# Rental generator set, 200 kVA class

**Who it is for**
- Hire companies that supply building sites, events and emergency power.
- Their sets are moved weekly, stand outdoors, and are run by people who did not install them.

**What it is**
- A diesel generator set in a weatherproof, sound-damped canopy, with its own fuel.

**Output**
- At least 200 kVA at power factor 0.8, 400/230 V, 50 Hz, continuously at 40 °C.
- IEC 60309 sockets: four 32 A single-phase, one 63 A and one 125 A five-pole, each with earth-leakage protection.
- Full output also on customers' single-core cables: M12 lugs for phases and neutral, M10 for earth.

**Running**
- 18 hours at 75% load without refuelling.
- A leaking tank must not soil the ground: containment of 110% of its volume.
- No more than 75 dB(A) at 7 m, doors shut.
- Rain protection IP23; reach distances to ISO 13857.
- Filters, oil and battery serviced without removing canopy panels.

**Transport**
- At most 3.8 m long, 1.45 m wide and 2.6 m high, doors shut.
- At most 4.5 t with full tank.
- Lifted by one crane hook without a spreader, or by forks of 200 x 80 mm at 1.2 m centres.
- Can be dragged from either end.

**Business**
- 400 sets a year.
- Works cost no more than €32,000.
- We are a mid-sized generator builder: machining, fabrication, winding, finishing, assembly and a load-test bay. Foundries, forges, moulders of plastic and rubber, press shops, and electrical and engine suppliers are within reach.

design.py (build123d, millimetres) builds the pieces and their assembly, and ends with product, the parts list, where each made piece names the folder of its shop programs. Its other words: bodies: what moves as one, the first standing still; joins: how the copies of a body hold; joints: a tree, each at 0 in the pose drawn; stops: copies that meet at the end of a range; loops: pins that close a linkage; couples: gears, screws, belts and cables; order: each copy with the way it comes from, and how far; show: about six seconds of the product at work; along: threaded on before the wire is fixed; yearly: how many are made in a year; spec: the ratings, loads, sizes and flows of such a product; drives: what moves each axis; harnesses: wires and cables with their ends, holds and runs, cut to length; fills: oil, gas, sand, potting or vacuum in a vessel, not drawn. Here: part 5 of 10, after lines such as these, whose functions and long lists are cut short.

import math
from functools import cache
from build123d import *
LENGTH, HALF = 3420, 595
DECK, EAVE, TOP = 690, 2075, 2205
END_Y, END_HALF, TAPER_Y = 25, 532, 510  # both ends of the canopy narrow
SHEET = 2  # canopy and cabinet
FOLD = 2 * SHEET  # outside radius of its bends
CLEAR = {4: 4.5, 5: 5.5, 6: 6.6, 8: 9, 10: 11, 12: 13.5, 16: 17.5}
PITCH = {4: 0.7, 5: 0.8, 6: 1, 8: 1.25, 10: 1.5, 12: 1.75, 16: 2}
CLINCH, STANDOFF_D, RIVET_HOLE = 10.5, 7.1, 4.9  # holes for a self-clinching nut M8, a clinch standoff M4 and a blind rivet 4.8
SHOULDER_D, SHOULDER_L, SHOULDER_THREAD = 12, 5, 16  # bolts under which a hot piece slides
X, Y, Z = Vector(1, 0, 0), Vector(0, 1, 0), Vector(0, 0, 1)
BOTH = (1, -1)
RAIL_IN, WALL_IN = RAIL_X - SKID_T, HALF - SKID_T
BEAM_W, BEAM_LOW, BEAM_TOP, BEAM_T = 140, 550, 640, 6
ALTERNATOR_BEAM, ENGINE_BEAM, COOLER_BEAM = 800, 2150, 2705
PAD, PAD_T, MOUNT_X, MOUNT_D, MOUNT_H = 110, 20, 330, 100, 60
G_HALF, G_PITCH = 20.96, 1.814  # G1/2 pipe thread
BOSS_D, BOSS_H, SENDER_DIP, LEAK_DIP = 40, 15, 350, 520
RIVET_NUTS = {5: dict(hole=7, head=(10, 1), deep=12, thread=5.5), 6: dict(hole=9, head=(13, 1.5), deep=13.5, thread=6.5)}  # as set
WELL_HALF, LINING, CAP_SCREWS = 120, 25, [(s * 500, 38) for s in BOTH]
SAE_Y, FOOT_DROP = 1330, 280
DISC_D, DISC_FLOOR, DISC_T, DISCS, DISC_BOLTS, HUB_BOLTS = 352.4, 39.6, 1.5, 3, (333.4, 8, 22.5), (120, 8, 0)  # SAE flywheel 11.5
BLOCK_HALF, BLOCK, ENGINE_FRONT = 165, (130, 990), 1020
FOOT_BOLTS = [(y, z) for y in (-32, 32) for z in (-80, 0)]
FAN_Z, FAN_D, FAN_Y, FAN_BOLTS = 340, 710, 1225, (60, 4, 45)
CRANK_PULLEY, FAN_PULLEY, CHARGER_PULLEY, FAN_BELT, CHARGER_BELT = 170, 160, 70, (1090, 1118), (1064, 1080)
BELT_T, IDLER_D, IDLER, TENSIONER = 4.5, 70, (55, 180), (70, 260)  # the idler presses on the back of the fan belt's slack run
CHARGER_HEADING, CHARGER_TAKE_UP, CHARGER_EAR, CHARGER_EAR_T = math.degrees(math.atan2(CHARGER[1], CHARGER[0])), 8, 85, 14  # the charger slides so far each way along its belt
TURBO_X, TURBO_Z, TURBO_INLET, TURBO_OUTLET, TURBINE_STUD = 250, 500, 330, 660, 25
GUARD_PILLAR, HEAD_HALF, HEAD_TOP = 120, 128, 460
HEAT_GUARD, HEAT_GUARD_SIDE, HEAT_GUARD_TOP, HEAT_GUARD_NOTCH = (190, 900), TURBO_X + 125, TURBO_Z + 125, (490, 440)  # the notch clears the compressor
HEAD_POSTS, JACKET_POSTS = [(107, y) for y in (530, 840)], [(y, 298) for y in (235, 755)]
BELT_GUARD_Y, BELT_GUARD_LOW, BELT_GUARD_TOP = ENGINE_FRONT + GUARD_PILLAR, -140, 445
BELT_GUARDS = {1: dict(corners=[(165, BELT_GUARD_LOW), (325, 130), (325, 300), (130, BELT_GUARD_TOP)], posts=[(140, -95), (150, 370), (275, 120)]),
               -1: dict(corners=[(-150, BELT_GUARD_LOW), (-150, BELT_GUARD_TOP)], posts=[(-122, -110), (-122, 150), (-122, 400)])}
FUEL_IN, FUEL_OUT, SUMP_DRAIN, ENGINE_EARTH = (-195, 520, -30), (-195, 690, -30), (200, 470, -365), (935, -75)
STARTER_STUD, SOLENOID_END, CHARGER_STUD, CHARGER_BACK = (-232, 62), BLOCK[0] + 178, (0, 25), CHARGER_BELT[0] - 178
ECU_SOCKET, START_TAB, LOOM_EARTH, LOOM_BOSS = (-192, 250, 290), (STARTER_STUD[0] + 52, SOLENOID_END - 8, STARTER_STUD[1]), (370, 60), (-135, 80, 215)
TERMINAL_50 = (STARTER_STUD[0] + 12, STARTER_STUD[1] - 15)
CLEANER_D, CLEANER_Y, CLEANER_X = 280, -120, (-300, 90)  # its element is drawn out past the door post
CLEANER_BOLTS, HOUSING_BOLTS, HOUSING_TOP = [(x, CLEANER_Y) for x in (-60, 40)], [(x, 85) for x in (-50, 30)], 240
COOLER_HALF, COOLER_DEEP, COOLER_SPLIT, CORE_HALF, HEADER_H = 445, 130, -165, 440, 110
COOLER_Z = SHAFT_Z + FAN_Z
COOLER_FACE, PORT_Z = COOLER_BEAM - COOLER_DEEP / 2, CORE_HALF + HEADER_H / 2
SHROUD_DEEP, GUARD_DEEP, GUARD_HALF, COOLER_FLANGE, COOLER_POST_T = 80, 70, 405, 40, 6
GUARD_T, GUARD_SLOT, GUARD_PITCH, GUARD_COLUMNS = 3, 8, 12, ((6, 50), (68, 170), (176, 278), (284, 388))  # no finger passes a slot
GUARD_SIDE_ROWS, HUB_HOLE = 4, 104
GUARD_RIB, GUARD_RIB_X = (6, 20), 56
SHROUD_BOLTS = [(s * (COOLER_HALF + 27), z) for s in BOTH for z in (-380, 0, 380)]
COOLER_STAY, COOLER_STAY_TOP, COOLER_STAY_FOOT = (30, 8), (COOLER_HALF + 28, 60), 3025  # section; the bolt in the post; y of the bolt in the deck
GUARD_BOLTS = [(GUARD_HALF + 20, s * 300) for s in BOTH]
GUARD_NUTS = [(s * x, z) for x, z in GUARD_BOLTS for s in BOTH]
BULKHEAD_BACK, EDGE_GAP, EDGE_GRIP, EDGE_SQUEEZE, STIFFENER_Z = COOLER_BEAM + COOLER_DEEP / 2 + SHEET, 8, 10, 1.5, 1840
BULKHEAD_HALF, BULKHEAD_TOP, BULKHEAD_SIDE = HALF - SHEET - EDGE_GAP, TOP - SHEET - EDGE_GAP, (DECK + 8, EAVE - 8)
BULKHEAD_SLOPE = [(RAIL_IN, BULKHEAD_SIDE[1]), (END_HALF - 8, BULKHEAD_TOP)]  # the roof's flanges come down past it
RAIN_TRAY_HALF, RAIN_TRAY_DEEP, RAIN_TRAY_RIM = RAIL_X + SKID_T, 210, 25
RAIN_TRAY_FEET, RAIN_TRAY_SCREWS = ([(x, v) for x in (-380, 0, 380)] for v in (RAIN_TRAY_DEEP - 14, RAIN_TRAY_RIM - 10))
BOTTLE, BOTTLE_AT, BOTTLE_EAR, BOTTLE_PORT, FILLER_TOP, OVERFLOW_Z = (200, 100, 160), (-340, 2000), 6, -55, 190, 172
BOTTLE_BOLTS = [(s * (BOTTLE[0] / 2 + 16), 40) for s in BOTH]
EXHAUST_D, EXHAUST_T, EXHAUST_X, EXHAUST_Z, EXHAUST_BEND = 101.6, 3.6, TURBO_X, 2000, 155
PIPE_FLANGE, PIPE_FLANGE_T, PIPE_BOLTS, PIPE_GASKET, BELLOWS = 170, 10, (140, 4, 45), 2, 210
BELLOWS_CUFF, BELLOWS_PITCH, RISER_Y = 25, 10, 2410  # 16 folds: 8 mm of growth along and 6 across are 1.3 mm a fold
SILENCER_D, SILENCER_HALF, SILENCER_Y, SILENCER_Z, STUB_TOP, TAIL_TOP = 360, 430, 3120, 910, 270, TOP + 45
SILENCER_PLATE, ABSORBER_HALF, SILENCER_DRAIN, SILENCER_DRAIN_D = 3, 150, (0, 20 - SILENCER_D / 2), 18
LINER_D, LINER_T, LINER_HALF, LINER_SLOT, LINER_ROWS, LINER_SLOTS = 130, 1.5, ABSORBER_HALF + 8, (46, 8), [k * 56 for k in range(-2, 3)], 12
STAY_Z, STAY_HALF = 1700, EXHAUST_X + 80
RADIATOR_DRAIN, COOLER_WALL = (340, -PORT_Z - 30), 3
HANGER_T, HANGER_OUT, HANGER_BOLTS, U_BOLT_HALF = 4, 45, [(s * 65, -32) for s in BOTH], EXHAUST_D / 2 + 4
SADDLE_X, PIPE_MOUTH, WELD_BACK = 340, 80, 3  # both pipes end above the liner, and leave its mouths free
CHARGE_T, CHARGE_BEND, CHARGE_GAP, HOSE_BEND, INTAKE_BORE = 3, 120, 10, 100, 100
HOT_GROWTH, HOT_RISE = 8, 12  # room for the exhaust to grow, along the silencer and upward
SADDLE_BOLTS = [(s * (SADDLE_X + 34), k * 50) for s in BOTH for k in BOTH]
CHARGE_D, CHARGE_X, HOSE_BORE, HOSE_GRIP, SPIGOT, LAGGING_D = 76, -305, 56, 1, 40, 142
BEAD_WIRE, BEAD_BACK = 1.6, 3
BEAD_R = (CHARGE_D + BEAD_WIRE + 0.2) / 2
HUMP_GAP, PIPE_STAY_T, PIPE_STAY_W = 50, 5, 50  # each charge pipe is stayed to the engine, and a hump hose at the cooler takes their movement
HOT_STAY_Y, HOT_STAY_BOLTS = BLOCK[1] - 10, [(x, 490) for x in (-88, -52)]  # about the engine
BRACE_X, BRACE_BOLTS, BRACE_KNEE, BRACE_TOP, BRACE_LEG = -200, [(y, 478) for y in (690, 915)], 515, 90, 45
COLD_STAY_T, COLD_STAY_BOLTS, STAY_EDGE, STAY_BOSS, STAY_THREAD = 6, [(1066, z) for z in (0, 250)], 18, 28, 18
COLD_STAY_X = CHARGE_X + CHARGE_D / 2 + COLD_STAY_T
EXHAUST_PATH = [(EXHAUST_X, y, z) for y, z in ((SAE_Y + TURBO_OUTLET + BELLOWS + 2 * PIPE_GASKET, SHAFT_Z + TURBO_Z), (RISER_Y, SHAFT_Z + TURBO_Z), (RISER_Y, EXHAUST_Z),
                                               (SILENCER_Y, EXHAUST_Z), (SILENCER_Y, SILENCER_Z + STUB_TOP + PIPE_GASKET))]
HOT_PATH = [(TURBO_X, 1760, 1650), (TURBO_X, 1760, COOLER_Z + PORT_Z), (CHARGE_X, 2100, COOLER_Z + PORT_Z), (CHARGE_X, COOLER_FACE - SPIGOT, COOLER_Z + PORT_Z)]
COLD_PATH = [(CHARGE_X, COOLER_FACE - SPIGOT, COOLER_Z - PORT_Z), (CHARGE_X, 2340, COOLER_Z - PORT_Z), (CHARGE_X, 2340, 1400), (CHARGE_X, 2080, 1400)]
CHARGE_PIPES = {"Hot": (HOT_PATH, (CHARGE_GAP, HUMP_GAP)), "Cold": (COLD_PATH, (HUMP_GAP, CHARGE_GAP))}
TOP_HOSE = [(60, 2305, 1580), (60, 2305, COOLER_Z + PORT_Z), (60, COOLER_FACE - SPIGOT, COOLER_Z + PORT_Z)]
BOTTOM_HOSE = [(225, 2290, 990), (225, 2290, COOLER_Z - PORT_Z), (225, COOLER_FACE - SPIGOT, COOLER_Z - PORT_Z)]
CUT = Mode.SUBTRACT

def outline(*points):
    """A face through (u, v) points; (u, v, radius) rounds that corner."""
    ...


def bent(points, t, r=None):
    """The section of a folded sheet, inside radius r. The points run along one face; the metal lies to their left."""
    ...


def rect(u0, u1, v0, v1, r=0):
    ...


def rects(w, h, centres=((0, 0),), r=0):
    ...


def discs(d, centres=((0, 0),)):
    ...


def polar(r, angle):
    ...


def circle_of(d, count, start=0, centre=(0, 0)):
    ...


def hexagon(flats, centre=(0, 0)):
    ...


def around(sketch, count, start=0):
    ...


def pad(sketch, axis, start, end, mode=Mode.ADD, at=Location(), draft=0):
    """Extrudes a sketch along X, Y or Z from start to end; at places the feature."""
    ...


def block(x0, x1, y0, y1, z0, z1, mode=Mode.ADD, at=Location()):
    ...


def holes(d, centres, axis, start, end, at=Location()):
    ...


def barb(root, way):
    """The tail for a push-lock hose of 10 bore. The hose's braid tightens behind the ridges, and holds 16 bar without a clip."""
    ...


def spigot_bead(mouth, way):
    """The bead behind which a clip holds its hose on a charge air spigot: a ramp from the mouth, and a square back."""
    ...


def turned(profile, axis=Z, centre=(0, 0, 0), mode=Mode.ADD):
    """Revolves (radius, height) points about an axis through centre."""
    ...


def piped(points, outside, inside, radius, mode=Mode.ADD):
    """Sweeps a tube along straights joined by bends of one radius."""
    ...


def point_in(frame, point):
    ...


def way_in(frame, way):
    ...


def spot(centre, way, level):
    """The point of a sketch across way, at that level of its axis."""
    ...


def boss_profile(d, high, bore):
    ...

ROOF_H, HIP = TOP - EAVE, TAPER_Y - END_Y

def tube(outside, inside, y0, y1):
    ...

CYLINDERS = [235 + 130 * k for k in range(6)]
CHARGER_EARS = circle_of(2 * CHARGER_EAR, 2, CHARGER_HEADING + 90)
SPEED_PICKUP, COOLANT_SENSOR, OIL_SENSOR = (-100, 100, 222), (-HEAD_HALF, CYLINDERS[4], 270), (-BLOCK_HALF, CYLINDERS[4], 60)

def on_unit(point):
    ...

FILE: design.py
@cache
def make_compressor():
    """With the oil pipes of its bearings, from the filter head and back to the crankcase."""
    y, outlet = TURBO_INLET, on_unit(HOT_PATH[0])
    drain, feed, union = y + 165, y + 187, y + 210
    with BuildPart() as compressor:
        turned([(45, y), (50, y), (50, y + 55), (92, y + 55, 35), (92, y + 145, 35), (40, y + 145), (40, TURBO_OUTLET - 130), (0, TURBO_OUTLET - 130), (0, y + 110), (45, y + 110)], Y, (TURBO_X, 0, TURBO_Z))
        pad(discs(CHARGE_D, [outlet[:2]]), Z, TURBO_Z + 60, outlet[2])
        spigot_bead(outlet, Z)
        holes(CHARGE_D - 8, [outlet[:2]], Z, TURBO_Z, outlet[2])
        piped([(TURBO_X, drain, TURBO_Z - 36), (TURBO_X, drain, 385), (195, drain, 320), (195, drain, 20), (BLOCK_HALF, drain, 20)], 16, 0, 22)
        pad(rects(26, 50, [(drain, 20)], 12), X, BLOCK_HALF, BLOCK_HALF + 6)
        piped([(225, union, 160), (225, union, 250), (228, feed, 350), (TURBO_X + 66, feed, 445), (TURBO_X + 66, feed, TURBO_Z), (TURBO_X + 36, feed, TURBO_Z)], 8, 0, 18)
        pad(hexagon(17, (225, union)), Z, 160, 178)
    return compressor.part


@cache
def make_oil_cooler():
    middle = CYLINDERS[1], 215
    with BuildPart() as cover:
        pad(rects(230, 90, [middle], 25), X, HEAD_HALF, HEAD_HALF + 10)
        pad(rects(180, 60, [middle], 20), X, HEAD_HALF + 10, HEAD_HALF + 42, draft=8)
        pad([face for s in BOTH for k in BOTH for face in hexagon(13, (middle[0] + s * 100, middle[1] + k * 26))], X, HEAD_HALF + 10, HEAD_HALF + 16)
    return cover.part


@cache
def make_dipstick():
    x, y = BLOCK_HALF + 45, CYLINDERS[1]
    with BuildPart() as stick:
        piped([(BLOCK_HALF, y, -90), (x, y, -90), (x, y, 100)], 11, 0, 35)
        pad(discs(36, [(y, 114)]), X, x - 3, x + 3)
        holes(24, [(y, 114)], X, x - 3, x + 3)
    return stick.part


@cache
def make_engine_sensors():
    """Speed, coolant temperature and oil pressure, in the engine's own conduit to its ECU."""
    (x, y, z), lane = SPEED_PICKUP, (ECU_SOCKET[0] + 10, 326)
    with BuildPart() as sensors:
        piped([(x, y, z + 30), (x, y, lane[1]), spot(lane, Y, y), spot(lane, Y, OIL_SENSOR[1]), (lane[0], *OIL_SENSOR[1:])], 10, 0, 25)
        pad(rects(16, 44, [(lane[0], ECU_SOCKET[1] + 90)], 4), Z, ECU_SOCKET[2] + 14, lane[1] + 7)
        for point, way, length in ((SPEED_PICKUP, Z, 45), (COOLANT_SENSOR, -X, 64), (OIL_SENSOR, -X, 32)):
            pad(hexagon(22), Z, 0, 8, at=seat(point, way))
            pad(discs(20), Z, 8, length, at=seat(point, way))
    return sensors.part


@cache
def make_starter():
    y = BLOCK[0]
    with BuildPart() as starter:
        pad(rect(-270, -BLOCK_HALF, -75, 55, 25), Y, y, y + 40)
        turned([(0, y + 40), (52, y + 40), (52, y + 290, 12), (0, y + 290)], Y, (-222, 0, -15))
        turned([(0, y + 30), (30, y + 30), (30, SOLENOID_END - 8, 5), (10, SOLENOID_END - 8), (10, SOLENOID_END), (5, SOLENOID_END), (5, SOLENOID_END + 20), (0, SOLENOID_END + 20)],
               Y, spot(STARTER_STUD, Y, 0))  # solenoid and its M10 stud
        pad(discs(8, [TERMINAL_50]), Y, SOLENOID_END - 8, SOLENOID_END - 2)
    return starter.part


@cache
def make_starter_relay():
    """Switches the solenoid's 60 A from the battery stud to terminal 50, by two straps. Its coil takes 2 A from the tab, and returns through the case."""
    (x, z), (tab_x, tab_y, _) = STARTER_STUD, START_TAB
    with BuildPart() as relay:
        pad(rect(x + 25, tab_x + 10, z - 22, z + 22, 4), Y, tab_y - 60, tab_y - 9)
        block(-0.4, 0.4, -9, 0, -3.15, 3.15, at=Pos(START_TAB))
        for u, v in (STARTER_STUD, TERMINAL_50):
            pad(bent([(x + 38, tab_y - 9), (x + 38, SOLENOID_END - 3), (u, SOLENOID_END - 3)], 2), Z, v - 3, v + 3)
        add(make_starter(), mode=CUT)
    return relay.part


FUSE_TAB = (0, 24, 40)


@cache
def make_control_fuse():
    """Its lug lies on the starter's stud."""
    with BuildPart() as holder:
        pad(rect(-10, 10, -10, 30, 8), Y, 0, 2)
        pad(rect(-12, 12, 24, 56, 3), Y, 0, 16)
        block(-3.15, 3.15, -9, 0, -0.4, 0.4, at=Pos(FUSE_TAB))
        holes(10.5, [(0, 0)], Y, 0, 2)
    return holder.part


@cache
def make_filter(d, high):
    with BuildPart() as can:
        turned([(0, 0), (d / 2 + 2, 0), (d / 2 + 2, -10), (d / 2, -10), (d / 2, -high, 15), (0, -high)])
    return can.part


@cache
def make_water_bowl():
    """Under the first fuel filter, with its drain tap."""
    with BuildPart() as bowl:
        turned([(0, 0), (34, 0), (34, -38, 18), (7, -38), (7, -44), (11, -44), (11, -52), (0, -52)])
    return bowl.part


@cache
def make_injection_pump():
    """With its rail, and its pipes from the filter head and back to the return hose."""
    out_x, out_y, out_z = FUEL_OUT
    with BuildPart() as pump:
        pad(rects(90, 110, [(-200, 190)], 25), Y, 800, BLOCK[1])
        piped([(-200, 830, 240), (-200, 830, 342), (-150, 830, 342)], 8, 0, 20)
        pad(discs(26, [(-150, 342)]), Y, CYLINDERS[0] - 20, CYLINDERS[-1] + 20)  # common rail
        for y in CYLINDERS:
            piped([(-150, y, 342), (-215, y, 342), (-215, y, 448), (-128, y, 448)], 7, 0, 16)
        piped([(-215, 680, 305), (-215, 730, 305), (-215, 730, 210), (-215, 800, 210)], 10, 0, 25)
        piped([(out_x, 800, 160), (out_x, out_y, 160), (out_x, out_y, out_z + 14)], 10, 0, 25)
        pad(rects(24, 20, [(out_y, out_z + 10)], 3), X, out_x - 12, -BLOCK_HALF)
        barb(FUEL_OUT, -Z)
    return pump.part


@cache
def make_lift_pump():
    """With its priming knob, and its pipe to the filter head."""
    x, y, z = FUEL_IN
    with BuildPart() as pump:
        pad(rects(64, 44, [(y, z + 40)], 10), X, x, -BLOCK_HALF)
        turned([(0, 0), (10, 0), (10, 8), (28, 8, 5), (28, 70, 8), (9, 70), (9, 82), (15, 82), (15, 92, 3), (0, 92)], Z, FUEL_IN)
        barb(FUEL_IN, -Z)
        piped([(x, y, z + 50), (x, y - 70, z + 50), (x - 15, 416, 130), (x - 15, 416, 305), (x - 15, 440, 305)], 10, 0, 18)
    return pump.part


@cache
def make_engine_ecu():
    with BuildPart() as case:
        pad(rect(190, 400, 165, 315, 10), X, -168, -128)
        pad(rects(170, 5, [(295, 185 + 14 * k) for k in range(6)]), X, -176, -168)
        x, y, z = ECU_SOCKET
        pad(rects(70, 28, [(y, z), (y + 90, z)], 5), X, x, -168)
        pad(rects(34, 16.5, [(y, z)]), X, x, x + 14, CUT)  # Deutsch DT 12
        pad(discs(1.6, [(y + 4.45 * (k - 2.5), z + s * 4.55) for k in range(6) for s in BOTH]) + rects(18, 2, [(y, z)]), X, x + 2, x + 14)
    return case.part


@cache
def make_charger():
    y = CHARGER_BELT[0] - 8
    with BuildPart() as charger:
        turned([(0, y - 170), (50, y - 170, 8), (50, y - 140), (68, y - 140, 8), (68, y - 15, 18), (25, y), (8.55, y), (8.55, y - 40), (0, y - 40)], Y)
        pad(around(rect(38, 60, -4, 4), 12, 15), Y, y - 30, y, CUT)
        pad(around(rect(62, CHARGER_EAR + 11, -11, 11, 5), 2, CHARGER_HEADING + 90), Y, ENGINE_FRONT, ENGINE_FRONT + CHARGER_EAR_T)
        holes(8, CHARGER_EARS, Y, ENGINE_FRONT, ENGINE_FRONT + CHARGER_EAR_T)
        turned([(0, 0), (9, 0), (9, -8), (4, -8), (4, -24), (0, -24)], Y, spot(CHARGER_STUD, Y, CHARGER_BACK))  # B+, M8
    return charger.part


def pulley_rim(d, belt):
    (y0, y1), r = belt, d / 2
    return [(r + 4, y0 - 4), (r + 4, y0 - 1), (r, y0 - 1), (r, y1 + 1), (r + 4, y1 + 1), (r + 4, y1 + 4)]


@cache
def make_crankshaft():
    nose = ENGINE_FRONT + 0.1
    with BuildPart() as crank:  # SAE flywheel 11.5, damper and pulleys
        turned([(0, 66), (100, 66), (100, DISC_FLOOR), (DISC_D / 2, DISC_FLOOR), (DISC_D / 2, 30), (190, 30), (190, 85), (200, 85), (200, 105), (60, 105), (60, BLOCK[0] - 15.1), (40, BLOCK[0] - 15.1), (40, nose), (55, nose), (55, nose + 6),
                (125, nose + 6), (125, nose + 34), (CRANK_PULLEY / 2 + 4, nose + 34), *pulley_rim(CRANK_PULLEY, CHARGER_BELT)[1:-1], *pulley_rim(CRANK_PULLEY, FAN_BELT)[1:], (0, FAN_BELT[1] + 4)], Y)
        holes(10, circle_of(*DISC_BOLTS), Y, DISC_FLOOR, DISC_FLOOR + 22)
    return crank.part

@cache
def make_fan_pulley():
    with BuildPart() as pulley:
        turned([(0, ENGINE_FRONT), (20, ENGINE_FRONT), (20, FAN_BELT[0] - 4), *pulley_rim(FAN_PULLEY, FAN_BELT), (40, FAN_BELT[1] + 4), (40, FAN_Y), (15, FAN_Y), (15, FAN_Y + 5), (0, FAN_Y + 5)], Y)
        holes(8, circle_of(*FAN_BOLTS), Y, FAN_Y - 20, FAN_Y)
    return pulley.part


@cache
def make_charger_pulley():
    y0, y1 = CHARGER_BELT
    with BuildPart() as pulley:
        turned([(0, y0 - 48), (8.5, y0 - 48), (8.5, y0 - 4), *pulley_rim(CHARGER_PULLEY, CHARGER_BELT), (0, y1 + 4)], Y)
        pad(hexagon(24), Y, y1 + 4, y1 + 14)
    return pulley.part


@cache
def make_belt(span, *others):
    """From the crank's pulley round the others, each a centre and a diameter; an idler on the belt's back has a negative one."""
    def loop(build):
        rims = [(Vector(*centre), d / 2 + build - BELT_T * (d < 0)) for centre, d in (((0, 0), CRANK_PULLEY), *others)]
        runs = list(zip(rims, rims[1:] + rims[:1]))
        leaves = [math.degrees(math.atan2((b - a).Y, (b - a).X) - math.acos((r - s) / (b - a).length)) for (a, r), (b, s) in runs]
        edges = []
        for k, ((a, r), (b, s)) in enumerate(runs):
            wrap = (leaves[k] - leaves[k - 1]) % math.copysign(360, r)
            arc = [a + Vector(*polar(r, leaves[k - 1] + part * wrap)) for part in (0, 0.5, 1)]
            edges += [Edge.make_three_point_arc(*arc), Edge.make_line(arc[-1], b + Vector(*polar(s, leaves[k])))]
        return Wire(edges)

    with BuildPart() as belt:
        pad([Face(loop(BELT_T), [loop(0)])], Y, *span)
    return belt.part


@cache
def make_belt_tensioner():
    """Its arm keeps 500 N in the slack run, to which the fan adds 450 in the other, and swings back to free the belt."""
    arm, face = Vector(*IDLER) - Vector(*TENSIONER), FAN_BELT[0] - 6
    with BuildPart() as tensioner:
        pad(discs(64, [TENSIONER]), Y, ENGINE_FRONT, face - 2)
        pad(around(rect(-15, arm.length + 15, -15, 15, 14), 1, math.degrees(math.atan2(arm.Y, arm.X))), Y, face - 14, face, at=Pos(spot(TENSIONER, Y, 0)))
        turned([(0, face), (13, face), (13, FAN_BELT[0] - 2.1), (8.5, FAN_BELT[0] - 2.1), (8.5, FAN_BELT[1] + 2.1), (13, FAN_BELT[1] + 2.1), (13, FAN_BELT[1] + 4), (0, FAN_BELT[1] + 4)], Y, spot(IDLER, Y, 0))
        pad(hexagon(15, IDLER), Y, FAN_BELT[1] + 4, FAN_BELT[1] + 12)
    return tensioner.part


@cache
def make_idler_pulley():
    with BuildPart() as pulley:
        tube(IDLER_D, 17.1, FAN_BELT[0] - 2, FAN_BELT[1] + 2)
    return pulley.part


@cache
def make_fan():
    with BuildPart() as fan:
        turned([(15.1, 0), (90, 0), (90, -24), (110, -24), (110, 30), (90, 30), (90, 5), (15.1, 5)], Y)
        for k in range(9):
            pad(outline((-32, 98), (32, 98), (58, FAN_D / 2 - 4, 20), (-58, FAN_D / 2 - 4, 20)), Y, -2, 2, at=Pos(0, 3, 0) * Rot(0, 40 * k, 0) * Rot(0, 0, 32))
        holes(CLEAR[8], circle_of(*FAN_BOLTS), Y, 0, 5)
    return fan.part


@cache
def make_belt_guard(side):
    """One half: a slotted face with a flange folded back along each outer edge."""
    corners = [Vector(*p) for p in ((side * 0.5, BELT_GUARD_LOW), *BELT_GUARDS[side]["corners"], (side * 0.5, BELT_GUARD_TOP))][::side]
    face, posts = outline(*[(p.X, p.Y) for p in corners])[0], BELT_GUARDS[side]["posts"]
    clear_of = lambda x, z: all(abs(x - u) > 25 + r or abs(z - v) > 4 + r for (u, v), r in [((0, FAN_Z), 56)] + [(post, 14) for post in posts])
    vents = [(x, z) for x in range(side * 37, side * 300, side * 58) for z in range(BELT_GUARD_LOW + 34, BELT_GUARD_TOP, GUARD_PITCH)
             if clear_of(x, z) and all(face.is_inside((x + side * 45, z + k * 24)) for k in BOTH)]
    front = BELT_GUARD_Y + SHEET
    with BuildPart() as guard:
        pad([face], Y, BELT_GUARD_Y, front)
        edges = [(Plane((a.X, 0, a.Y), x_dir=Y.cross(Vector(b.X - a.X, 0, b.Y - a.Y)), z_dir=(b.X - a.X, 0, b.Y - a.Y)).location, (b - a).length) for a, b in zip(corners, corners[1:])]
        for place, length in edges:
            block(-FOLD, 0, BELT_GUARD_Y, front, 0, length, CUT, place)
        for k, (place, length) in enumerate(edges):
            pad(bent([(0, ENGINE_FRONT + 3), (0, front), (-FOLD - 1, front)], SHEET), Z, (FOLD + 1) * (k > 0), length - (FOLD + 1) * (k < len(edges) - 1), at=place)
            count = int(length - 20) // 104  # the fan draws through the flanges too
            pad(rects(GUARD_SLOT, 96, [(y, length / 2 + (n - (count - 1) / 2) * 104) for y in range(ENGINE_FRONT + 18, BELT_GUARD_Y - 12, GUARD_PITCH) for n in range(count)]), X, -FOLD, 1, CUT, place)
        pad(rects(50, 8, vents) + discs(96, [(0, FAN_Z)]) + discs(CLEAR[8], posts), Y, BELT_GUARD_Y, front, CUT)
    return guard.part


@cache
def make_heat_guard():
    """Keeps hands off the manifold, the turbine and the bellows; its slots let the cooling air through."""
    (y0, y1), (notch_y, notch_z), side, top = HEAT_GUARD, HEAT_GUARD_NOTCH, HEAT_GUARD_SIDE, HEAT_GUARD_TOP
    shelf, skirt, (post_x, _), (_, post_z) = HEAD_TOP + GUARD_PILLAR, HEAD_HALF + GUARD_PILLAR, HEAD_POSTS[0], JACKET_POSTS[0]
    rows = [(notch_y + y1) / 2 + k * 118 for k in (-1, 0, 1)]
    with BuildPart() as guard:
        pad(bent([(post_x - 15, shelf), (post_x + 23, shelf), (post_x + 23 + top - shelf, top), (side - 50, top), (side, top - 50), (side, post_z + 92), (skirt, post_z + 27), (skirt, post_z - 18)], SHEET), Y, y0, y1)
        block(0, side + SHEET, y0, notch_y, notch_z, top + SHEET, CUT)
        pad(rects(100, 8, [(y, TURBO_Z - 15 + k * 22) for y in rows for k in range(-3, 4)]), X, side, side + SHEET, CUT)
        pad(rects(8, 100, [(TURBO_X + k * 22, y) for y in rows for k in range(-2, 3)]), Z, top, top + SHEET, CUT)
        holes(CLEAR[8], HEAD_POSTS, Z, shelf, shelf + SHEET)
        holes(CLEAR[8], JACKET_POSTS, X, skirt, skirt + SHEET)
    return guard.part


@cache
def make_engine_foot():
    with BuildPart() as foot:
        pad(bent([(BLOCK_HALF, 30), (BLOCK_HALF, -FOOT_DROP), (MOUNT_X + 55, -FOOT_DROP)], 10), Y, -75, 75)
        holes(CLEAR[12], FOOT_BOLTS, X, BLOCK_HALF, BLOCK_HALF + 10)
        holes(CLEAR[16], [(MOUNT_X, 0)], Z, -FOOT_DROP, 10 - FOOT_DROP)
    return foot.part


@cache
def make_foot_gusset():
    with BuildPart() as gusset:
        pad(outline((0, 16), (16, 0), (200, 0), (200, 15), (15, 280), (0, 280)), Y, -4, 4)
    return gusset.part


CLEANER_BASE = TURBO_Z - CLEANER_D / 2 - 15


@cache
def make_cleaner_bracket():
    with BuildPart() as bracket:
        pad(bent([(CLEANER_Y - 35, CLEANER_BASE - 5), (45, CLEANER_BASE - 5), (45, HOUSING_TOP), (110, HOUSING_TOP)], 5), X, -85, 65)
        holes(CLEAR[8], CLEANER_BOLTS + HOUSING_BOLTS, Z, HOUSING_TOP, CLEANER_BASE)
    return bracket.part


@cache
def make_cleaner_gusset():
    """Stands in the corner under the bracket's shelf"""
    top, low, end = CLEANER_BASE - 5, HOUSING_TOP + 10, CLEANER_Y + 40
    with BuildPart() as gusset:
        pad(outline((45, top - 12), (33, top), (end, top), (end, top - 10), (37, low), (45, low)), X, -2.5, 2.5)
    return gusset.part


@cache
def make_air_cleaner():
    (x0, x1), r, base = CLEANER_X, CLEANER_D / 2, CLEANER_BASE - TURBO_Z
    with BuildPart() as cleaner:
        turned([(0, x0), (r + 5, x0, 25), (r + 5, x0 + 70), (r, x0 + 70), (r, x1, 20), (50, x1), (50, x1 + SPIGOT), (45, x1 + SPIGOT), (45, x0 + 60), (0, x0 + 60)], X)
        for x, _ in CLEANER_BOLTS:  # mounting bands
            turned([(r - 1, x - 14), (r + 2, x - 14), (r + 2, x + 14), (r - 1, x + 14)], X)
        turned([(0, 0), (22, 0), (22, -35), (6, -60), (0, -60)], Z, (x0 + 47, 0, 10 - r))  # dust valve
        turned([(0, 0), (8, 0), (8, 8), (17, 8), (17, 45, 5), (0, 45)], X, (x1, 0, 90))  # shows red when the element is blocked
        pad(rect(-80, 60, -30, 30, 6), Z, base, 20 - r)
        pad(discs(110, [(x0 + 140, 0)]), Z, r - 30, r + 50)
        holes(80, [(x0 + 140, 0)], Z, 0, r + 50)
        holes(8, [(x, 0) for x, _ in CLEANER_BOLTS], Z, base, base + 20)
    return cleaner.part


# Cooling pack, about the middle of its cores

def cooler(x0, x1, bore, ports):
    """Two header tanks, flat tubes between them, and a spigot on each tank."""
    half = COOLER_DEEP / 2
    count = round((x1 - x0) / 20)
    for s in BOTH:
        pad(rects(COOLER_DEEP - 4, HEADER_H, [(0, s * PORT_Z)], 14), X, x0, x1)
    tubes = [(x0 + (k + 0.5) * (x1 - x0) / count, 0) for k in range(count)]
    pad(rects(9, COOLER_DEEP - 34, tubes), Z, -CORE_HALF, CORE_HALF)
    centres = [(x, z - COOLER_Z) for x, _, z in ports]
    pad(discs(bore, centres), Y, -half - SPIGOT, 0)
    pad(rects(COOLER_DEEP - 4 - 2 * COOLER_WALL, HEADER_H - 2 * COOLER_WALL, [(0, PORT_Z), (0, -PORT_Z)], 11), X, x0 + 26, x1 - 26, CUT)
    pad(rects(5, COOLER_DEEP - 38, tubes[2:-2]), Z, -PORT_Z, PORT_Z, CUT)
    holes(bore - 8, centres, Y, -half - SPIGOT, 0)
    side = x0 if x0 == -COOLER_HALF else x1
    holes(8, COOLER_BOLTS, X, side - 22, side + 22)


COOLER_BOLTS = [(y, s * PORT_Z) for y in (-30, 30) for s in BOTH]
SOLE_Z, OVERFLOW = BEAM_TOP + PAD_T - COOLER_Z, (-27, 0, CORE_HALF + HEADER_H + OVERFLOW_Z)


@cache
def make_radiator():
    top = CORE_HALF + HEADER_H
    with BuildPart() as radiator:
        cooler(COOLER_SPLIT, COOLER_HALF, HOSE_BORE, (TOP_HOSE[-1], BOTTOM_HOSE[-1]))
        turned([(0, 0), (24, 0), (24, FILLER_TOP), (36, FILLER_TOP), (36, FILLER_TOP + 18, 4), (0, FILLER_TOP + 18)], Z, (0, 0, top))  # filler and pressure cap
        pad(discs(14, [OVERFLOW[1:]]), X, OVERFLOW[0], 0)
        holes(42, [(0, 0)], Z, PORT_Z, top + OVERFLOW_Z - 16)
        holes(42, [(0, 0)], Z, top + OVERFLOW_Z - 10, top + FILLER_TOP)  # above the cap's valve, which lifts at 1 bar
        barb(OVERFLOW, -X)
        barb(spot(RADIATOR_DRAIN, Y, 2 - COOLER_DEEP / 2), -Y)
    return radiator.part


@cache
def make_charge_cooler():
    with BuildPart() as core:
        cooler(-COOLER_HALF, COOLER_SPLIT, CHARGE_D, (HOT_PATH[-1], COLD_PATH[0]))
        for s in BOTH:
            spigot_bead((CHARGE_X, -COOLER_DEEP / 2 - SPIGOT, s * PORT_Z), -Y)
    return core.part


@cache
def make_cooler_post():
    half, top = COOLER_DEEP / 2, CORE_HALF + HEADER_H
    with BuildPart() as post:
        pad(bent([(COOLER_FLANGE, half), (0, half), (0, -half), (COOLER_FLANGE, -half)], COOLER_POST_T), Z, SOLE_Z + 8, top)
        holes(CLEAR[8], COOLER_BOLTS, X, 0, COOLER_POST_T)
        pad(outline((-40, top), (40, top), (40, top + 70, 30), (-40, top + 70, 30)), X, 0, COOLER_POST_T)
        holes(30, [(0, top + 35)], X, 0, COOLER_POST_T)  # for a sling
        holes(6, [(x - COOLER_HALF, z) for x, z in SHROUD_BOLTS if x > 0], Y, -half, half)
        holes(8, [(COOLER_STAY_TOP[0] - COOLER_HALF, COOLER_STAY_TOP[1])], Y, -half, half)
    return post.part


@cache
def make_cooler_sole():
    with BuildPart() as sole:
        pad(rects(2 * (COOLER_HALF + COOLER_FLANGE + 8), COOLER_DEEP), Z, 0, 8)
        holes(CLEAR[16], [(s * MOUNT_X, 0) for s in BOTH], Z, 0, 8)
    return sole.part


@cache
def make_cooler_stay():
    """Braces a post to the rear deck, and takes 1.6 kN in a jolt of 1 g. About the foot of the bulkhead's back."""
    (w, t), top, foot = COOLER_STAY, COOLER_Z + COOLER_STAY_TOP[1] - DECK, COOLER_STAY_FOOT - BULKHEAD_BACK
    with BuildPart() as stay:
        pad(bent([(0, top + 20), (0, top - 30), (foot - 36, 0), (foot + 18, 0)], t), X, -w / 2, w / 2)
        holes(CLEAR[8], [(0, top)], Y, 0, t)
        holes(CLEAR[8], [(0, foot)], Z, 0, t)
    return stay.part


@cache
def make_fan_shroud():
    w, out = COOLER_HALF + SHEET, COOLER_HALF + COOLER_FLANGE
    with BuildPart() as shroud:
        pad(bent([(-out, -SHEET), (-w, -SHEET), (-w, -SHROUD_DEEP), (w, -SHROUD_DEEP), (w, -SHEET), (out, -SHEET)], SHEET), Z, FOLD + 1 - CORE_HALF, CORE_HALF - FOLD - 1)
        pad(bent([(0, CORE_HALF), (-SHROUD_DEEP, CORE_HALF), (-SHROUD_DEEP, -CORE_HALF), (0, -CORE_HALF)], SHEET), X, FOLD + 1 - w, w - FOLD - 1)
        holes(FAN_D + 24, [(0, 0)], Y, -SHROUD_DEEP, SHEET - SHROUD_DEEP)
        holes(RIVET_NUTS[5]["hole"], GUARD_NUTS, Y, -SHROUD_DEEP, SHEET - SHROUD_DEEP)
        holes(CLEAR[6], SHROUD_BOLTS, Y, -SHEET, 0)
    return shroud.part


@cache
def make_fan_guard():
    """One half, about the fan's axis on the shroud's nuts. Its face and its sides are slotted."""
    w, t, relief = GUARD_HALF, GUARD_T, 2 * GUARD_T + 1
    rows, half = (w - 20) // GUARD_PITCH, GUARD_SLOT / 2
    openings = [face for x0, x1 in GUARD_COLUMNS for z in range(-rows * GUARD_PITCH, rows * GUARD_PITCH + 1, GUARD_PITCH)
                if math.hypot(x0, z) > HUB_HOLE / 2 + GUARD_SLOT for face in rect(x0, x1, z - half, z + half)]
    side_rows = [(k - (GUARD_SIDE_ROWS - 1) / 2) * GUARD_PITCH - GUARD_DEEP / 2 for k in range(GUARD_SIDE_ROWS)]
    with BuildPart() as guard:
        pad(bent([(0.5, -GUARD_DEEP), (w, -GUARD_DEEP), (w, -t), (w + 34, -t)], t), Z, relief - w, w - relief)
        pad(bent([(0, w), (-GUARD_DEEP, w), (-GUARD_DEEP, -w), (0, -w)], t), X, 0.5, w - relief)
        pad(openings + discs(HUB_HOLE), Y, -GUARD_DEEP, t - GUARD_DEEP, CUT)
        pad([face for y in side_rows for z0, z1 in GUARD_COLUMNS for s in BOTH for face in rects(GUARD_SLOT, z1 - z0, [(y, s * (z0 + z1) / 2)])], X, w - t, w, CUT)
        pad([face for y in side_rows for x0, x1 in GUARD_COLUMNS for face in rect(x0, x1, y - half, y + half)], Z, -w, w, CUT)
        holes(CLEAR[5], GUARD_BOLTS, Y, -t, 0)
    return guard.part


@cache
def make_guard_rib():
    """Keeps the guard's free edge off the fan when someone leans on it."""
    (t, deep), end = GUARD_RIB, GUARD_HALF - GUARD_T
    with BuildPart() as rib:
        pad(outline((0, -end, 2 * GUARD_T), (deep, -end), (deep, end), (0, end, 2 * GUARD_T)), X, 0, t)
    return rib.part


PIPE_GAP, PIPE_AT = EXHAUST_D + 10, (EXHAUST_X, EXHAUST_Z - COOLER_Z)
CLOSURE_SCREWS = [(s * 75, 110) for s in BOTH]
HANGER_NUTS = [(PIPE_AT[0] + x, PIPE_AT[1] - EXHAUST_D / 2 + z) for x, z in HANGER_BOLTS]
BOTTLE_NUTS = [(BOTTLE_AT[0] + x, BOTTLE_AT[1] - COOLER_Z + z) for x, z in BOTTLE_BOLTS]
SLIDE_W, SLIDE_L = SHOULDER_D + 0.6, SHOULDER_D + HOT_GROWTH + 3
U_BOLT_LEGS, U_BOLT_END = [(s * U_BOLT_HALF, HANGER_OUT) for s in BOTH], -20


@cache
def make_bulkhead():
    """Keeps the hot air in the discharge chamber."""
    low, high = BULKHEAD_SIDE
    edge = [(RAIL_IN - 4, BEAM_TOP + 4), (RAIL_IN - 4, low), (BULKHEAD_HALF, low), (BULKHEAD_HALF, high), *BULKHEAD_SLOPE]
    with BuildPart() as bulkhead:
        pad(outline(*[(x, z - COOLER_Z) for x, z in edge], *[(-x, z - COOLER_Z) for x, z in reversed(edge)]), Y, 0, SHEET)
        pad(rects(2 * COOLER_HALF, 2 * CORE_HALF, r=10), Y, 0, SHEET, CUT)
        pad(rects(PIPE_GAP, 400, [(PIPE_AT[0], PIPE_AT[1] + 200 - PIPE_GAP / 2)], PIPE_GAP / 2 - 1), Y, 0, SHEET, CUT)
        holes(CLEAR[6], SHROUD_BOLTS, Y, 0, SHEET)
        holes(CLEAR[5], [(PIPE_AT[0] + x, PIPE_AT[1] + z) for x, z in CLOSURE_SCREWS] + [(x, DECK - COOLER_Z + z) for x, z in RAIN_TRAY_SCREWS], Y, 0, SHEET)
        pad(discs(CLEAR[8], HANGER_NUTS + [(s * COOLER_STAY_TOP[0], COOLER_STAY_TOP[1]) for s in BOTH]) + discs(CLINCH, BOTTLE_NUTS), Y, 0, SHEET, CUT)
    return bulkhead.part


@cache
def make_edge_seal(length):
    """Pushed onto a sheet's edge, which lies along y; its bulb points to +z."""
    w, bulb = SHEET / 2 + 2, EDGE_GAP + EDGE_SQUEEZE
    with BuildPart() as seal:
        pad(rect(-w, w, -EDGE_GRIP, 2) + discs(bulb - 0.5, [(0, (bulb + 0.5) / 2)]), Y, -length / 2, length / 2)
        pad(rect(-SHEET / 2, SHEET / 2, -EDGE_GRIP, 0) + discs(bulb - 3.5, [(0, (bulb + 0.5) / 2)]), Y, -length / 2, length / 2, CUT)
    return seal.part


@cache
def make_eave_filler():
    """Closes the corner between the bulkhead and the roof's slope; about the middle of the eaves."""
    (foot, _), (head, _) = BULKHEAD_SLOPE
    with BuildPart() as foam:
        pad(outline((foot - 5, SHEET), (HALF - 3.2, SHEET, SHEET), (END_HALF - 1.2, ROOF_H - SHEET, SHEET), (head - 4, ROOF_H - SHEET)), Y, -LINING / 2, LINING / 2)
    return foam.part


@cache
def make_rain_tray():
    """Floor of the discharge chamber between bulkhead and rear deck: it keeps rain out of the bund."""
    w, rim = RAIN_TRAY_HALF, RAIN_TRAY_RIM
    with BuildPart() as tray:
        pad(bent([(-w, rim), (-w, 0), (w, 0), (w, rim)], SHEET), Y, FOLD + 1, RAIN_TRAY_DEEP)
        pad(bent([(0, rim), (0, 0), (RAIN_TRAY_DEEP, 0)], SHEET), X, FOLD + 1 - w, w - FOLD - 1)
        holes(CLEAR[5], RAIN_TRAY_FEET, Z, 0, SHEET)
        holes(CLEAR[5], RAIN_TRAY_SCREWS, Y, 0, SHEET)
    return tray.part


@cache
def make_expansion_bottle():
    """About the middle of its back."""
    w, d, h = BOTTLE
    with BuildPart() as bottle:
        pad(rects(w, d, [(0, -d / 2)], 20), Z, -h / 2, h / 2)
        pad(rects(w + 60, 30, [(0, BOTTLE_BOLTS[0][1])], 8), Y, -BOTTLE_EAR, 0)
        turned([(0, 0), (20, 0), (20, 10), (25, 10), (25, 26, 3), (0, 26)], Z, (0, -d / 2, h / 2))  # vented cap
        pad(rects(w - 6, d - 6, [(0, -d / 2)], 17), Z, 3 - h / 2, h / 2 - 3, CUT)
        holes(2, [(0, -d / 2)], Z, 0, h)
        barb((w / 2, -d / 2, BOTTLE_PORT), X)
        holes(CLEAR[8], BOTTLE_BOLTS, Y, -BOTTLE_EAR, 0)
    return bottle.part


@cache
def make_pipe_closure():
    with BuildPart() as plate:
        pad(rect(-90, 90, 0, BULKHEAD_TOP - EDGE_GRIP - EXHAUST_Z, 4), Y, 0, SHEET)
        pad(rects(PIPE_GAP, PIPE_GAP + 2 * HOT_RISE, r=PIPE_GAP / 2) + discs(CLEAR[5], CLOSURE_SCREWS), Y, 0, SHEET, CUT)
    return plate.part


@cache
def make_exhaust_hanger():
    """About the underside of the pipe, on the bulkhead's back. It rises in its slots as the pipe grows."""
    with BuildPart() as hanger:
        pad(bent([(HANGER_OUT + 20, 0), (0, 0), (0, -58)], HANGER_T), X, -82, 82)
        pad(rects(SLIDE_W, SLIDE_L - HOT_GROWTH + HOT_RISE, [(x, z - HOT_RISE / 2) for x, z in HANGER_BOLTS], SLIDE_W / 2), Y, 0, HANGER_T, CUT)
        holes(CLEAR[8], U_BOLT_LEGS, Z, -HANGER_T, 0)
    return hanger.part


@cache
def make_u_bolt():
    r, z = U_BOLT_HALF, EXHAUST_D / 2
    with BuildPart() as bolt:
        pad(discs(8, U_BOLT_LEGS), Z, U_BOLT_END, z)
        revolve(discs(8, [(-r, HANGER_OUT)])[0].moved(Pos(0, 0, z)), Axis((0, 0, z), Y), 180)
    return bolt.part


# Pipes and hoses, each about the start of its path

def stretched(path, by):
    """The path from its own start, with both ends run on by so much."""
    points = [Vector(p) - Vector(path[0]) for p in path]
    return [points[0] + (points[0] - points[1]).normalized() * by, *points[1:-1], points[-1] + (points[-1] - points[-2]).normalized() * by]


def make_hose(path, bore, radius):
    with BuildPart() as hose:
        piped(stretched(path, SPIGOT - 5), bore + 10, bore - HOSE_GRIP, radius)
    return hose.part


def charge_way(kind):
    path, (first, last) = CHARGE_PIPES[kind]
    return [*stretched(path, -first)[:-1], stretched(path, -last)[-1]]


@cache
def make_charge_pipe(kind):
    with BuildPart() as pipe:
        piped(charge_way(kind), CHARGE_D, CHARGE_D - 2 * CHARGE_T, CHARGE_BEND)
    return pipe.part


@cache
def make_hot_pipe_stay():
    """About the engine, from its front lifting eye. It bears the pipe's weight, and steadies it sideways."""
    (x, _, z), ((left, low), (right, _)), half = on_unit(HOT_PATH[-1]), HOT_STAY_BOLTS, PIPE_STAY_W / 2
    with BuildPart() as stay:
        pad(outline((right + 15, low - 18, 8), (right + 15, low + 18, 8), (left + 5, low + 30, 20), (x + half, z - 60, 20), (x + half, z), (x - half, z), (x - half, z - 75, 40), (left - 22, low - 18, 20)),
            Y, HOT_STAY_Y, HOT_STAY_Y + PIPE_STAY_T)
        pad(discs(CHARGE_D, [(x, z)]) + discs(CLEAR[8], HOT_STAY_BOLTS), Y, HOT_STAY_Y, HOT_STAY_Y + PIPE_STAY_T, CUT)
    return stay.part


@cache
def make_hot_pipe_brace():
    """About the engine: a triangle that stands on the inlet manifold, and leans out to the pipe's underside."""
    (x, _, z), ((back, low), (front, _)) = on_unit(HOT_PATH[-1]), BRACE_BOLTS
    knee, y0, y1 = Vector(BRACE_X, BRACE_KNEE), back - STAY_EDGE, front + STAY_EDGE
    rise = Vector(x, z) - knee
    reach, leaning = rise.length - CHARGE_D / 2, Pos(BRACE_X, 0, BRACE_KNEE) * Rot(0, math.degrees(math.atan2(rise.X, rise.Y)), 0)
    top = knee + rise.normalized() * reach
    on_slant = lambda high, inset=0: (y0 + inset + (y1 - BRACE_TOP - y0) * (high - STAY_EDGE) / (reach - STAY_EDGE), high)
    window = [on_slant(BRACE_LEG / 2, BRACE_LEG), (y1 - BRACE_LEG, BRACE_LEG / 2), (y1 - BRACE_LEG, reach - STAY_EDGE)]
    with BuildPart() as brace:
        pad(bent([(BRACE_X, low - STAY_EDGE), (BRACE_X, BRACE_KNEE), (top.X, top.Y)], PIPE_STAY_T, 8), Y, y0, y1)
        pad(outline(on_slant(STAY_EDGE), on_slant(reach + 1), (y0, reach + 1)) + outline(*[(*corner, 10) for corner in window]), X, -PIPE_STAY_T - 1, 1, CUT, leaning)
        holes(CLEAR[10], BRACE_BOLTS, X, BRACE_X - PIPE_STAY_T, BRACE_X)
    return brace.part


@cache
def make_cold_pipe_stay():
    """About the engine: a plate along the pipe's upright, welded to it from both sides, on two lugs of the timing case."""
    (y, low), (_, high) = COLD_STAY_BOLTS
    with BuildPart() as stay:
        pad(rect(on_unit(COLD_PATH[1])[1] - STAY_EDGE, y + STAY_EDGE, low - STAY_EDGE, high + STAY_EDGE, 8), X, COLD_STAY_X - COLD_STAY_T, COLD_STAY_X)
        holes(CLEAR[10], COLD_STAY_BOLTS, X, COLD_STAY_X - COLD_STAY_T, COLD_STAY_X)
    return stay.part


@cache
def make_hose_bead():
    """A wire hoop on each end of a charge pipe keeps the hose on under boost."""
    with BuildPart() as bead:
        Torus(BEAD_R, BEAD_WIRE / 2)
    return bead.part


@cache
def make_pipe_coupler():
    with BuildPart() as coupler:
        pad(discs(CHARGE_D + 10), Z, -32, 42)
        holes(CHARGE_D - HOSE_GRIP, [(0, 0)], Z, -32, 42)
    return coupler.part


@cache
def make_hump_hose():
    def side(r, inner):
        return [(r, -32), (r, HUMP_GAP / 2 - 15 + 3 * inner, 4), (r + 13, HUMP_GAP / 2, 9 - 4 * inner), (r, HUMP_GAP / 2 + 15 - 3 * inner, 4), (r, HUMP_GAP + 32)]

    with BuildPart() as hose:
        turned([*side(CHARGE_D / 2 + 5, False), *reversed(side((CHARGE_D - HOSE_GRIP) / 2, True))])
    return hose.part


@cache
def make_hose_clip(bore):
    r = (bore + 10 - HOSE_GRIP) / 2
    with BuildPart() as clip:
        turned([(r, -6), (r + 0.8, -6), (r + 0.8, 6), (r, 6)])
        pad(rect(r + 0.4, r + 10, -6, 6, 3), X, -12, 12)
    return clip.part


@cache
def make_exhaust_pipe():
    with BuildPart() as pipe:
        piped(stretched(EXHAUST_PATH, -WELD_BACK), EXHAUST_D, EXHAUST_D - 2 * EXHAUST_T, EXHAUST_BEND)
    return pipe.part


@cache
def make_exhaust_lagging():
    with BuildPart() as lagging:
        piped(stretched([*EXHAUST_PATH[:3], (EXHAUST_X, COOLER_BEAM + 100, EXHAUST_Z)], -45), LAGGING_D, EXHAUST_D - HOSE_GRIP, EXHAUST_BEND)
    return lagging.part


@cache
def make_pipe_flange(t=PIPE_FLANGE_T):
    """Or its gasket."""
    with BuildPart() as flange:
        pad(discs(PIPE_FLANGE), Z, 0, t)
        pad(discs(EXHAUST_D + 0.4) + discs(CLEAR[10], circle_of(*PIPE_BOLTS)), Z, 0, t, CUT)
    return flange.part


@cache
def make_exhaust_bellows():
    r, t = EXHAUST_D / 2, PIPE_FLANGE_T
    folds = [p for z in range(BELLOWS_CUFF, BELLOWS - BELLOWS_CUFF, BELLOWS_PITCH) for p in ((r, z + 2), (r + 7, z + 2, 2.5), (r + 7, z + 8, 2.5), (r, z + 8))]
    with BuildPart() as bellows:
        turned([(r - 2, 0), (PIPE_FLANGE / 2, 0), (PIPE_FLANGE / 2, t), (r, t), *folds, (r, BELLOWS - t), (PIPE_FLANGE / 2, BELLOWS - t), (PIPE_FLANGE / 2, BELLOWS), (r - 2, BELLOWS)])
        holes(CLEAR[10], circle_of(*PIPE_BOLTS), Z, 0, BELLOWS)
    return bellows.part


# Silencer: two expansion chambers, joined by a slotted liner in a packed section. About the middle of its drum

@cache
def make_silencer_shell():
    with BuildPart() as shell:
        pad(discs(SILENCER_D), X, -SILENCER_HALF, SILENCER_HALF)
        holes(SILENCER_D - 2 * SHEET, [(0, 0)], X, -SILENCER_HALF, SILENCER_HALF)
        holes(EXHAUST_D + 0.4, [(s * EXHAUST_X, 0) for s in BOTH], Z, 0, SILENCER_D)
    return shell.part


@cache
def make_silencer_plate(hole, centre=(0, 0)):
    with BuildPart() as plate:
        pad(discs(SILENCER_D - 2 * SHEET - 0.4), X, 0, SILENCER_PLATE)
        holes(hole, [centre], X, 0, SILENCER_PLATE)
    return plate.part


LINER_PLACES = [Rot(360 * (k + 0.5) / LINER_SLOTS, 0, 0) * Pos(x, 0, LINER_D / 2) for k in range(LINER_SLOTS) for x in LINER_ROWS]


@cache
def make_silencer_liner():
    with BuildPart() as liner:
        pad(discs(LINER_D), X, -LINER_HALF, LINER_HALF)
        holes(LINER_D - 2 * LINER_T, [(0, 0)], X, -LINER_HALF, LINER_HALF)
        with Locations(LINER_PLACES):
            Box(*LINER_SLOT, 10, mode=CUT)
    return liner.part


@cache
def make_silencer_packing():
    with BuildPart() as wool:
        pad(discs(SILENCER_D - 2 * SHEET - 1), X, -ABSORBER_HALF, ABSORBER_HALF)
        holes(LINER_D + 0.4, [(0, 0)], X, -ABSORBER_HALF, ABSORBER_HALF)
    return wool.part


@cache
def make_weld_socket():
    with BuildPart() as socket:
        turned(boss_profile(27, BOSS_H, G_HALF))
    return socket.part


@cache
def make_tail_pipe_stay():
    """Ties the tail pipe to the down pipe; both lie on its top face."""
    with BuildPart() as stay:
        pad(bent([(HANGER_OUT + 20, 0), (HANGER_OUT - 25, 0), (HANGER_OUT - 25, -30)], HANGER_T), X, -STAY_HALF, STAY_HALF)
        holes(CLEAR[8], [(s * EXHAUST_X + x, y) for s in BOTH for x, y in U_BOLT_LEGS], Z, -HANGER_T, 0)
    return stay.part


@cache
def make_silencer_pipe(top):
    with BuildPart() as pipe:
        turned([(EXHAUST_D / 2 - EXHAUST_T, PIPE_MOUTH), (EXHAUST_D / 2, PIPE_MOUTH), (EXHAUST_D / 2, top), (EXHAUST_D / 2 - EXHAUST_T, top)])
    return pipe.part


@cache
def make_silencer_saddle(sliding=False):
    low, feet = DECK - SILENCER_Z, [(x - SADDLE_X, y) for x, y in SADDLE_BOLTS if x > 0]
    with BuildPart() as saddle:
        pad(bent([(0, -130), (0, low), (56, low)], 4), Y, -135, 135)
        holes(SILENCER_D, [(0, 0)], X, 0, 4)
        pad(rects(SLIDE_L, SLIDE_W, [(x - HOT_GROWTH / 2, y) for x, y in feet], SLIDE_W / 2) if sliding else discs(CLEAR[8], feet), Z, low, low + 4, CUT)
    return saddle.part


RAIN_PIVOT, RAIN_ARM_LOW, RAIN_OPEN = (68, 6), 0.5, 80  # wide open, the flap's tail lies on the floor of the collar's fork, 14 degrees before its weight would go over centre


@cache
def make_rain_collar():
    r, (y, z) = EXHAUST_D / 2, RAIN_PIVOT
    with BuildPart() as collar:
        turned([(r, -32), (r + 3, -32), (r + 3, -4), (r, -4)])
        pad(outline((r + 1, -30), (y + 8, -30), (y + 8, z + 8, 6), (y - 8, z + 8, 6), (y - 8, -6), (r + 1, -6)), X, -8, 8)
        block(-2.1, 2.1, -20, 50, RAIN_ARM_LOW - z, 20, CUT, Pos(0, y, z) * Rot(-RAIN_OPEN, 0, 0))
        block(-2.1, 2.1, r + 4, y + 8, -2, z + 8, CUT)
        pad(discs(6, [RAIN_PIVOT]), X, -8, 8)
    return collar.part


@cache
def make_rain_flap():
    y, z = RAIN_PIVOT
    with BuildPart() as flap:
        pad(discs(EXHAUST_D + 10), Z, 0, 1.5)
        pad(rect(0, y + 30, RAIN_ARM_LOW, z + 6, 3), X, -2, 2)
        holes(6.1, [RAIN_PIVOT], X, -2, 2)
    return flap.part


# Layout: where each copy stands, what joins it, and the step at which it is fitted, module by module.
# Every screw without a lock nut or conical washer is set with thread locker; pipe threads and the canopy's bolted seams get sealant. Neither is a piece

PIECES, AT, JOINS, JOINTS, STOPS, BODIES = {}, {}, [], [], [], {"frame": ["Basin-1"]}
HERE = Location()

SKID_PAINT = "#3d4148 paint"
SKID_STEEL, ARCH_STEEL, BLACK_STEEL = ("mild steel S235", SKID_PAINT), ("structural steel S355", SKID_PAINT), ("mild steel S235", "black paint")
WHITE_SHEET, GREY_SHEET, DARK_SHEET = (("steel DC01", f"{colour} paint") for colour in ("#e4e4e1", "#6e7783", "#24262b"))
WHITE_STEEL, GREY_STEEL, DARK_STEEL = (("mild steel S235", paint) for _, paint in (WHITE_SHEET, GREY_SHEET, DARK_SHEET))
ZINC_STEEL, OILED_STEEL, HOT_STEEL, COPPER_BAR = ("mild steel S235", "zinc steel"), ("mild steel S235", "steel"), ("stainless steel 304", "stainless steel"), ("copper ETP", "copper")
ALTERNATOR_PAINT, ENGINE_PAINT = "#38465c paint", "#4b5057 paint"
FRAME_STEEL, FRAME_IRON, ENGINE_IRON = ("mild steel S235", ALTERNATOR_PAINT), ("cast iron", ALTERNATOR_PAINT), ("cast iron", ENGINE_PAINT)
CORE_STEEL, WINDING, ARAMID = ("electrical steel M400-50A", "steel"), ("copper winding", "copper"), ("insulation winding", "#e6dcc0 plastic")
FOAM, RUBBER, NITRILE = ("foam", "#1d1d1f plastic"), ("rubber EPDM", "black rubber"), ("rubber NBR", "black rubber")
BLACK_PLASTIC, GREY_PLASTIC = ("PA6-GF30", "black plastic"), ("PA6 V0", "#cfcfc6 plastic")
SHAFT_STEEL, GALVANISED, LAMINATE = ("steel C45", "steel"), ("galvanised steel DX51D", "zinc steel"), ("G10 laminate", "#b7c08a plastic")
BRASS, PLATED, ALUMINIUM = ("brass CW617N", "brass"), ("steel", "zinc steel"), ("aluminium 3003-H14", "aluminium")


def copies(name, *places):
    first = len(AT.setdefault(name, []))
    AT[name] += places
    return [f"{name}-{first + k + 1}" for k in range(len(places))]


def made(name, stock, *places, **more):
    PIECES[name] = {"folder": name.lower().replace(" ", "_"), "material": stock[0], "finish": stock[1], **more}
    return copies(name, *places)


def bought(name, what, stock, grams, *places, **more):
    PIECES[name] = {"bought": what, "material": stock[0], "finish": stock[1], "grams": grams, **more}
    return copies(name, *places)


def join(kind, these, those):
    JOINS.extend([a, b, kind] for a in these for b in those)


def put(names, way=None, travel=0, **more):
    return [{"put": list(names), **({"from": [round(v, 6) for v in way], "travel": travel} if way else {}), **more}]


def group(name, steps, way=None, travel=0, **more):
    return [{"group": name, "steps": steps}, *put(["@" + name], way, travel, **more)]


def fixed(kind, these, those, way, travel):
    join(kind, these, those)
    return put(these, way, travel)


def welded(these, those, way, travel=60):
    return fixed("weld", these, those, way, travel)


def names_in(steps):
    return [name for step in steps for name in (names_in(step["steps"]) if "group" in step else step["put"]) if not name.startswith("@")]


def moves(name, kind, members, frame, at, axis, span=None, on="frame", **more):
    BODIES[name] = list(members)
    JOINTS.append({"name": name, "type": kind, "on": on, "moves": name, "at": list(point_in(frame, at)), "axis": [round(v, 6) for v in way_in(frame, axis)], **({"range": list(span)} if span else {}), **more})


def seat(point, way, across=None):
    way = Vector(way).normalized()
    return Plane(point, x_dir=across or (Y if abs(way.X) > 0.9 else X), z_dir=way).location


def thread(male, d, centres, way, start, end, pitch=None):
    return [{"male": male, "d": d, "pitch": pitch or PITCH[d], "from": list(spot(c, way, start)), "to": list(spot(c, way, end))} for c in centres]
